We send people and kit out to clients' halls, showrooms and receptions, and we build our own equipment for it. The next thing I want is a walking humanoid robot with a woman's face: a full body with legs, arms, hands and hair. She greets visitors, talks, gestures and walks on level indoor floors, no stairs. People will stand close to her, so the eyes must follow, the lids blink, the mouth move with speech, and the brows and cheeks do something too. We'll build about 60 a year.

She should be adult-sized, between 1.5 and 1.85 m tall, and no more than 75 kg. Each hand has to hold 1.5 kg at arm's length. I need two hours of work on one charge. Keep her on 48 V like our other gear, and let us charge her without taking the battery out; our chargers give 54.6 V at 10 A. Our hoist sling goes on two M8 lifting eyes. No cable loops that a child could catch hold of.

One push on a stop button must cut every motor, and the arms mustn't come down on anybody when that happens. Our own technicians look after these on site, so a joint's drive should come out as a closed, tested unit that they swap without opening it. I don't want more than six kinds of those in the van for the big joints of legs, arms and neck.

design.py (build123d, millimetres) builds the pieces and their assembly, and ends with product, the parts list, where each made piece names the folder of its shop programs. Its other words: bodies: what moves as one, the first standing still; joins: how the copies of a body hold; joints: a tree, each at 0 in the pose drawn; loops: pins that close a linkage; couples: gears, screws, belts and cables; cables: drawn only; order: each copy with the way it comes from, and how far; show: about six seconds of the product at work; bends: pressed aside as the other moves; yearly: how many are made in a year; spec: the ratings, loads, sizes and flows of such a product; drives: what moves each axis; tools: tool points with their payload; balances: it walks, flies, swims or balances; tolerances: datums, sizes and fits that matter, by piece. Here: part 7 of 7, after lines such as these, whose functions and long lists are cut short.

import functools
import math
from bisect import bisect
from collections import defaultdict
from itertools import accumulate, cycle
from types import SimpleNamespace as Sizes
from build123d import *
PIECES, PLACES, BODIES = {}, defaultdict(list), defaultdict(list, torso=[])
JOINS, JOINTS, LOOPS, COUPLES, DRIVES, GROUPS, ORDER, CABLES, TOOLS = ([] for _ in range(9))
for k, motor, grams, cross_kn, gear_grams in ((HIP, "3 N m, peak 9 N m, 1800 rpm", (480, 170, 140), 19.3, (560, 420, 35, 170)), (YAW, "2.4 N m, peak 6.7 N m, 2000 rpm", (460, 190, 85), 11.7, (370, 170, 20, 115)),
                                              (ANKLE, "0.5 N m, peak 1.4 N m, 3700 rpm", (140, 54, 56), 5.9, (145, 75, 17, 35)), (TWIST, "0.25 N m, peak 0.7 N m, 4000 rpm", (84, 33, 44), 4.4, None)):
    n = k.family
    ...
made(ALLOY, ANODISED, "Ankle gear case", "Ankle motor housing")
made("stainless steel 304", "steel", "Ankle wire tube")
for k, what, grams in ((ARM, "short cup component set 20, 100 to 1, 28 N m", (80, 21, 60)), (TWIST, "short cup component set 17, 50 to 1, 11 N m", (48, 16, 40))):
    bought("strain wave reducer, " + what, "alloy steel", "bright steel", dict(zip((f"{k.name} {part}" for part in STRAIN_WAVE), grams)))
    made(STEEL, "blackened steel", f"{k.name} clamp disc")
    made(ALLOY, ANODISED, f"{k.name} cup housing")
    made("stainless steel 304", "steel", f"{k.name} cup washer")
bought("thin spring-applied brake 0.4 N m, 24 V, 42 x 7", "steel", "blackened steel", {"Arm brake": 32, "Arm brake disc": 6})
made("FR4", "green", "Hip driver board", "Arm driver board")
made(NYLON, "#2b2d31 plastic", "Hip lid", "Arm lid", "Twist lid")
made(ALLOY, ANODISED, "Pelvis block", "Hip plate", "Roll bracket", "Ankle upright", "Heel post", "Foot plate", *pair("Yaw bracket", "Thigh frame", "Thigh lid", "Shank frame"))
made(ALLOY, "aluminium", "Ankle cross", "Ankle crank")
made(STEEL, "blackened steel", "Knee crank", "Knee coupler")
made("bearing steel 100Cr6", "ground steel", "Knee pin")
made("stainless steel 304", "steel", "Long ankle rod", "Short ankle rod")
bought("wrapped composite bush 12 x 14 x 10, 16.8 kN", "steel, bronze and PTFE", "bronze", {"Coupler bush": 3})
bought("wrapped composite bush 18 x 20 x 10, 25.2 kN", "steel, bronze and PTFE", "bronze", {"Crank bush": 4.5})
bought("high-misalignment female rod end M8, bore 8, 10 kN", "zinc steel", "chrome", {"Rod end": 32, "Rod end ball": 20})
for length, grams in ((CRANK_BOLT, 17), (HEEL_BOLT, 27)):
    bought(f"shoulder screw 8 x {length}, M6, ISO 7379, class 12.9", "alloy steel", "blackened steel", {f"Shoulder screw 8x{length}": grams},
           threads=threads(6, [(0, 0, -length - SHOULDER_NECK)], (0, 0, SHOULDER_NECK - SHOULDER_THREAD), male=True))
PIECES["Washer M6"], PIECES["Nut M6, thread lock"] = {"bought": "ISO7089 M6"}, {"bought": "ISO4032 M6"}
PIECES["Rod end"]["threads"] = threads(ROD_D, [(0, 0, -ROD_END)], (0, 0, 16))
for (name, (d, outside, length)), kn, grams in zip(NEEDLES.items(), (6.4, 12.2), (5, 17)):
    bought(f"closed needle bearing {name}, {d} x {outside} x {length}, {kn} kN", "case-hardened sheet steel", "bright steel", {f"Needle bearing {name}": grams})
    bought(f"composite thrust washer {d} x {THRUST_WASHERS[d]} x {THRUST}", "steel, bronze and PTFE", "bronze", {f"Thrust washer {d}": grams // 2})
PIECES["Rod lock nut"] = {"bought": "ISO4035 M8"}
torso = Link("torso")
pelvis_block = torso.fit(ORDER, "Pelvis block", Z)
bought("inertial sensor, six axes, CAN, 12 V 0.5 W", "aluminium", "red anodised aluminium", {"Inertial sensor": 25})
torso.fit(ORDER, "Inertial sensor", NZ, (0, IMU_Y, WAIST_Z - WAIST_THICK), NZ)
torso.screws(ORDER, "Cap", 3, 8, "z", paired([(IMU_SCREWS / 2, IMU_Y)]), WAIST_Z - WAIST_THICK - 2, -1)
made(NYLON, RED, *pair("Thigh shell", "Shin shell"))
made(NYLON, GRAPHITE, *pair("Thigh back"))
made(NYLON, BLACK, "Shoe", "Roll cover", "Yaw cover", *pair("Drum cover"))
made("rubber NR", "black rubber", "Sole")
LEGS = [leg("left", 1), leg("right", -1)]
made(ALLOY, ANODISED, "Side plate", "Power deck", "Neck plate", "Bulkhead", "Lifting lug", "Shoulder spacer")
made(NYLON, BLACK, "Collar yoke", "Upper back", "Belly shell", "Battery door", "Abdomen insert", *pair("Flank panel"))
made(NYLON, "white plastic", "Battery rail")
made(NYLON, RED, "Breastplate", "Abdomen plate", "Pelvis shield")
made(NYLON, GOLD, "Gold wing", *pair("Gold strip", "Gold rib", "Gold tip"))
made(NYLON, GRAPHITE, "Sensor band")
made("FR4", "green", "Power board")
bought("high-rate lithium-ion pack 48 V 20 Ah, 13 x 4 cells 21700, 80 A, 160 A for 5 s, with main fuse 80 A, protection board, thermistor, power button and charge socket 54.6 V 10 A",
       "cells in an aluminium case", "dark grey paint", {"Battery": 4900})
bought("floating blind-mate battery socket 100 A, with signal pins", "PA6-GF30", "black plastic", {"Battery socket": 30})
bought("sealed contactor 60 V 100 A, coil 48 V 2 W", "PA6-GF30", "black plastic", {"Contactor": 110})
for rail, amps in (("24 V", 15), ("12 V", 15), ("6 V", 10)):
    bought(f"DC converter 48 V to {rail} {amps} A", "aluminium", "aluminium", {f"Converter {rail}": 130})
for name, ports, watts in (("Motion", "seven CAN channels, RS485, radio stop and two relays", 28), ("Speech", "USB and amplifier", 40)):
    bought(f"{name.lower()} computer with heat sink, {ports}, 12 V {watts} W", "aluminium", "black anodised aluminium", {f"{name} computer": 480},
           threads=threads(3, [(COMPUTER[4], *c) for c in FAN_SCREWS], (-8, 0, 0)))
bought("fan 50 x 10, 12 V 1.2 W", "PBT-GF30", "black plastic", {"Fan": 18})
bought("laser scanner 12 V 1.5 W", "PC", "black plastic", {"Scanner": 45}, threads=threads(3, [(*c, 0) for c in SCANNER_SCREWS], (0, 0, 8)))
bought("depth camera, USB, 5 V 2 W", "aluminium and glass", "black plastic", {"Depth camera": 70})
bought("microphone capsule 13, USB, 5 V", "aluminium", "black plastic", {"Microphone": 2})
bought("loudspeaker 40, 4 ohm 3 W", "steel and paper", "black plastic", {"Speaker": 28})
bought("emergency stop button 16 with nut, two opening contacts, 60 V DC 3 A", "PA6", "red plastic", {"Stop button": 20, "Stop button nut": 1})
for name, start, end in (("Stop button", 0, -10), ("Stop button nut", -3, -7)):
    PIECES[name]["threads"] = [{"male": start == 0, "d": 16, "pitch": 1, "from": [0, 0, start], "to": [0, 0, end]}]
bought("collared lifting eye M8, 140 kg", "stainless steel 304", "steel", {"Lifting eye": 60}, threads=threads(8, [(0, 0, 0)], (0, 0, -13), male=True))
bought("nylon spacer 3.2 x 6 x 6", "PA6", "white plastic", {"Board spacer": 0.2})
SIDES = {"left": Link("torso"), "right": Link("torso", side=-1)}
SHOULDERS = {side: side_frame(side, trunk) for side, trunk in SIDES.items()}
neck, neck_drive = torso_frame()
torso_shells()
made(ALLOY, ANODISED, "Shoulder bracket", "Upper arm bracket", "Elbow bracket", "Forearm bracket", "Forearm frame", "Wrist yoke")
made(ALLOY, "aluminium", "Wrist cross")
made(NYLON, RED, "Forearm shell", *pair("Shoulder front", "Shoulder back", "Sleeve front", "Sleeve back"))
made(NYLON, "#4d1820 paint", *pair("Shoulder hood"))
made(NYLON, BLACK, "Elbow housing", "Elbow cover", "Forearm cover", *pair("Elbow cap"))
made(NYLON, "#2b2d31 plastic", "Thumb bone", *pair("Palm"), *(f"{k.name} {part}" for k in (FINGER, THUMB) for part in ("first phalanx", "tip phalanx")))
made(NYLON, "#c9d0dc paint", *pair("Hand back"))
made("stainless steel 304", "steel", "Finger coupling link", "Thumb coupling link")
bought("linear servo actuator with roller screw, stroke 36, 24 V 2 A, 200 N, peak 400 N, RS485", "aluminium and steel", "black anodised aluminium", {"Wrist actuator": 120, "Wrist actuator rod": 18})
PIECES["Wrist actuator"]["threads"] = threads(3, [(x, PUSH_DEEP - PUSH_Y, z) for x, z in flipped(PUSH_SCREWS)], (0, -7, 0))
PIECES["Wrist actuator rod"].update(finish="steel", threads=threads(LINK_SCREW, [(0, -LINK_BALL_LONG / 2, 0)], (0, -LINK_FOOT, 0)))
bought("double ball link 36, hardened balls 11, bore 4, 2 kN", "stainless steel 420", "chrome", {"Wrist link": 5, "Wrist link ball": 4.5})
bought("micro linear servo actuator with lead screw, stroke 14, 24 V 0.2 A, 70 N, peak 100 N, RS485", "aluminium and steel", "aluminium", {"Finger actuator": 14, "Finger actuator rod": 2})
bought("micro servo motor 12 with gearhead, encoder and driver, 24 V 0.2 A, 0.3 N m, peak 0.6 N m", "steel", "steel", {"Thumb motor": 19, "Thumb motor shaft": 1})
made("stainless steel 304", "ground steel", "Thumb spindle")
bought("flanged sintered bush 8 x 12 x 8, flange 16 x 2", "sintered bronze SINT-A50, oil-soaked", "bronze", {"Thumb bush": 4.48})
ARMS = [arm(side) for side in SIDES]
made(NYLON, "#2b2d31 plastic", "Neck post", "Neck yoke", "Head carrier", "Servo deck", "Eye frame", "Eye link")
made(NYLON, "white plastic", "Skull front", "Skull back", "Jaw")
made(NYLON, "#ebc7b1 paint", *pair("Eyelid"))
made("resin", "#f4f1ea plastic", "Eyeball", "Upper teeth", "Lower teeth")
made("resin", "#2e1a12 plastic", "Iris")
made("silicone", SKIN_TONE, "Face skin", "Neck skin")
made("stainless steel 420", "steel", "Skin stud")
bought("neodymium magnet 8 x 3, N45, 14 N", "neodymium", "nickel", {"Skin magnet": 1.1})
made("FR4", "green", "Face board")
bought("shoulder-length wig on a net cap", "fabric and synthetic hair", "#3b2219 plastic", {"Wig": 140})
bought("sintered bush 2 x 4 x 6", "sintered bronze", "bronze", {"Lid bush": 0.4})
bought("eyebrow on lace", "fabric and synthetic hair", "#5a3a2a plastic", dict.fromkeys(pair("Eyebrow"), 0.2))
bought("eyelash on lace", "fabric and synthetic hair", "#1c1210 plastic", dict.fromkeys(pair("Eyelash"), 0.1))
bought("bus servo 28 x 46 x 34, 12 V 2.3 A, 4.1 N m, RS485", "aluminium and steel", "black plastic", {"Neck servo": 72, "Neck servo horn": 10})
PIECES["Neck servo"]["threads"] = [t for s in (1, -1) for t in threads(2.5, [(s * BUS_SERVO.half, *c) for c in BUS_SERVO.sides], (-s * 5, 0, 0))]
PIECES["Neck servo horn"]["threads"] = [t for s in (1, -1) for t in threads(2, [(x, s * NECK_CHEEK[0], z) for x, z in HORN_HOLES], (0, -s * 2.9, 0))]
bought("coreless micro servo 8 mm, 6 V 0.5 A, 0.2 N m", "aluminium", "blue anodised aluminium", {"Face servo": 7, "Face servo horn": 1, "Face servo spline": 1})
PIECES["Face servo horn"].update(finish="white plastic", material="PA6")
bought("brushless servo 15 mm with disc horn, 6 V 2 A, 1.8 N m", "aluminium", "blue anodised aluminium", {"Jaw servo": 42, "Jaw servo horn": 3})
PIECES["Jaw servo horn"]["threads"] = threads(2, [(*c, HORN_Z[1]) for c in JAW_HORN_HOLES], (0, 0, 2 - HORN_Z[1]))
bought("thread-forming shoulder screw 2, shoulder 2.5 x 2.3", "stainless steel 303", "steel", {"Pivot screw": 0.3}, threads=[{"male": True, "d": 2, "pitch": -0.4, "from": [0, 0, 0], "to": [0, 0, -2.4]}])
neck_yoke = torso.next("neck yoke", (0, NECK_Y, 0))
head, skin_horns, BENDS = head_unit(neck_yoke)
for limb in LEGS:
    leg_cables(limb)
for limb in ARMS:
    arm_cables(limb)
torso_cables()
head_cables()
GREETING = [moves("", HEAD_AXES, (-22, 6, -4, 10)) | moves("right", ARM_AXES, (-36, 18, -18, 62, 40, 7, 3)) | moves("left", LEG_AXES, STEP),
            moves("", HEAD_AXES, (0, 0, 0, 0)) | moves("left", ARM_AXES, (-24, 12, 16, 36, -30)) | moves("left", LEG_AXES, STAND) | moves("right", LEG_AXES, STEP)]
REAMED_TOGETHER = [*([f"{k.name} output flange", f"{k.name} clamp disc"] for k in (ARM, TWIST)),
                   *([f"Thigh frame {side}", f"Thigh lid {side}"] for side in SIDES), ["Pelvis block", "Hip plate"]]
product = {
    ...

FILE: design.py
    "pieces": {name: PIECES[name] for name in PLACES},
    "bodies": BODIES,
    "joins": JOINS,
    "joints": JOINTS,
    "loops": LOOPS,
    "couples": COUPLES,
    "drives": DRIVES,
    "tools": TOOLS,
    "bends": BENDS,
    "balances": True,
    # Rails, all from the battery (48 V, 20 Ah, 80 A lasting and 160 A for 5 s, main fuse 80 A) through its socket, leads of 10 mm2 and the power board.
    # It is charged in place, through its own socket in the door, with 54.6 V 10 A; its protection board holds the drives off meanwhile.
    #   Before the contactor, fused at 5 A: only the computers' converter, 12 V 15 A. The motion computer feeds its fan, the inertial sensor and
    #     the scanner; the speech computer its fan, the depth camera, both microphones and the speaker.
    #   48 V drives, behind the contactor. Each driver limits its own current, and the motion computer shares it out so that the sums hold:
    #     a leg:    fuse 40 A, cores 6 mm2, 30 A lasting and 70 A for 0.5 s (hip pitch and knee at peak torque and full speed take 35 A each);
    #               the run to its ankles has 1.5 mm2 behind a 15 A fuse in its splice, 8 A lasting and 23 A for 0.5 s;
    #     an arm:   fuse 20 A, cores 2.5 mm2, 15 A lasting and 30 A for 1 s (a drive takes 4 A at its rating and 11.3 A at its peak);
    #     the neck: fuse 5 A, cores 0.75 mm2, 2.2 A lasting and 6 A for 1 s.
    #     One flat cable of supply and CAN runs from the power board to each driver board in turn through the hollow shafts. It is spliced where it
    #     crosses over a board, whose two plugs in parallel (39 A on the large board, 13 A on the small) carry only its own current. Each board feeds
    #     its motor by three leads, its brake by two (chopped to 24 V), and reads both encoder rings with its own sensors.
    #   Three converters behind the contactor, fused together at 15 A:
    #     24 V 15 A for loads of 10.4 A: wrist, finger and thumb actuators, which have their own drivers, on one flat cable an arm with RS485 from
    #       the motion computer. Each arm's cable begins with a 7.5 A fuse, and each hand's with one of 1.5 A.
    #     12 V: the two neck servos, fused at 5 A.
    #     6 V 10 A: the face board, fused at 7.5 A, which has an inlet of 10 A, a plug for each of the twelve face servos and the neck servos' RS485.
    #   The stop button breaks the contactor's coil and the precharge, and so cuts all 53 drives; the brakes of the arms then close. The radio
    #     stop opens the same two circuits through the motion computer's enable lead. The button on the battery switches everything.
    # Splices and in-line fuses are part of the cables and drawn with them
    # Each limb, the neck and the face has a CAN bus of its own. Its pair leaves the flat cable for a plug beside the supply plug, and ends
    # in a terminating plug at the last board; the pairs are drawn with their supply
    # Cables are sleeved where they pass metal and tied down on both sides of each joint; sleeves and ties are left out
    "cables": CABLES,
    "order": GROUPS + ORDER,
    "show": [{"move": pose, "seconds": 2.5} for pose in GREETING],
    "tolerances": {"together": REAMED_TOGETHER},
    "spec": {"grams": 67000, "volts": 48, "watts": 340, "run_hours": 2},
}
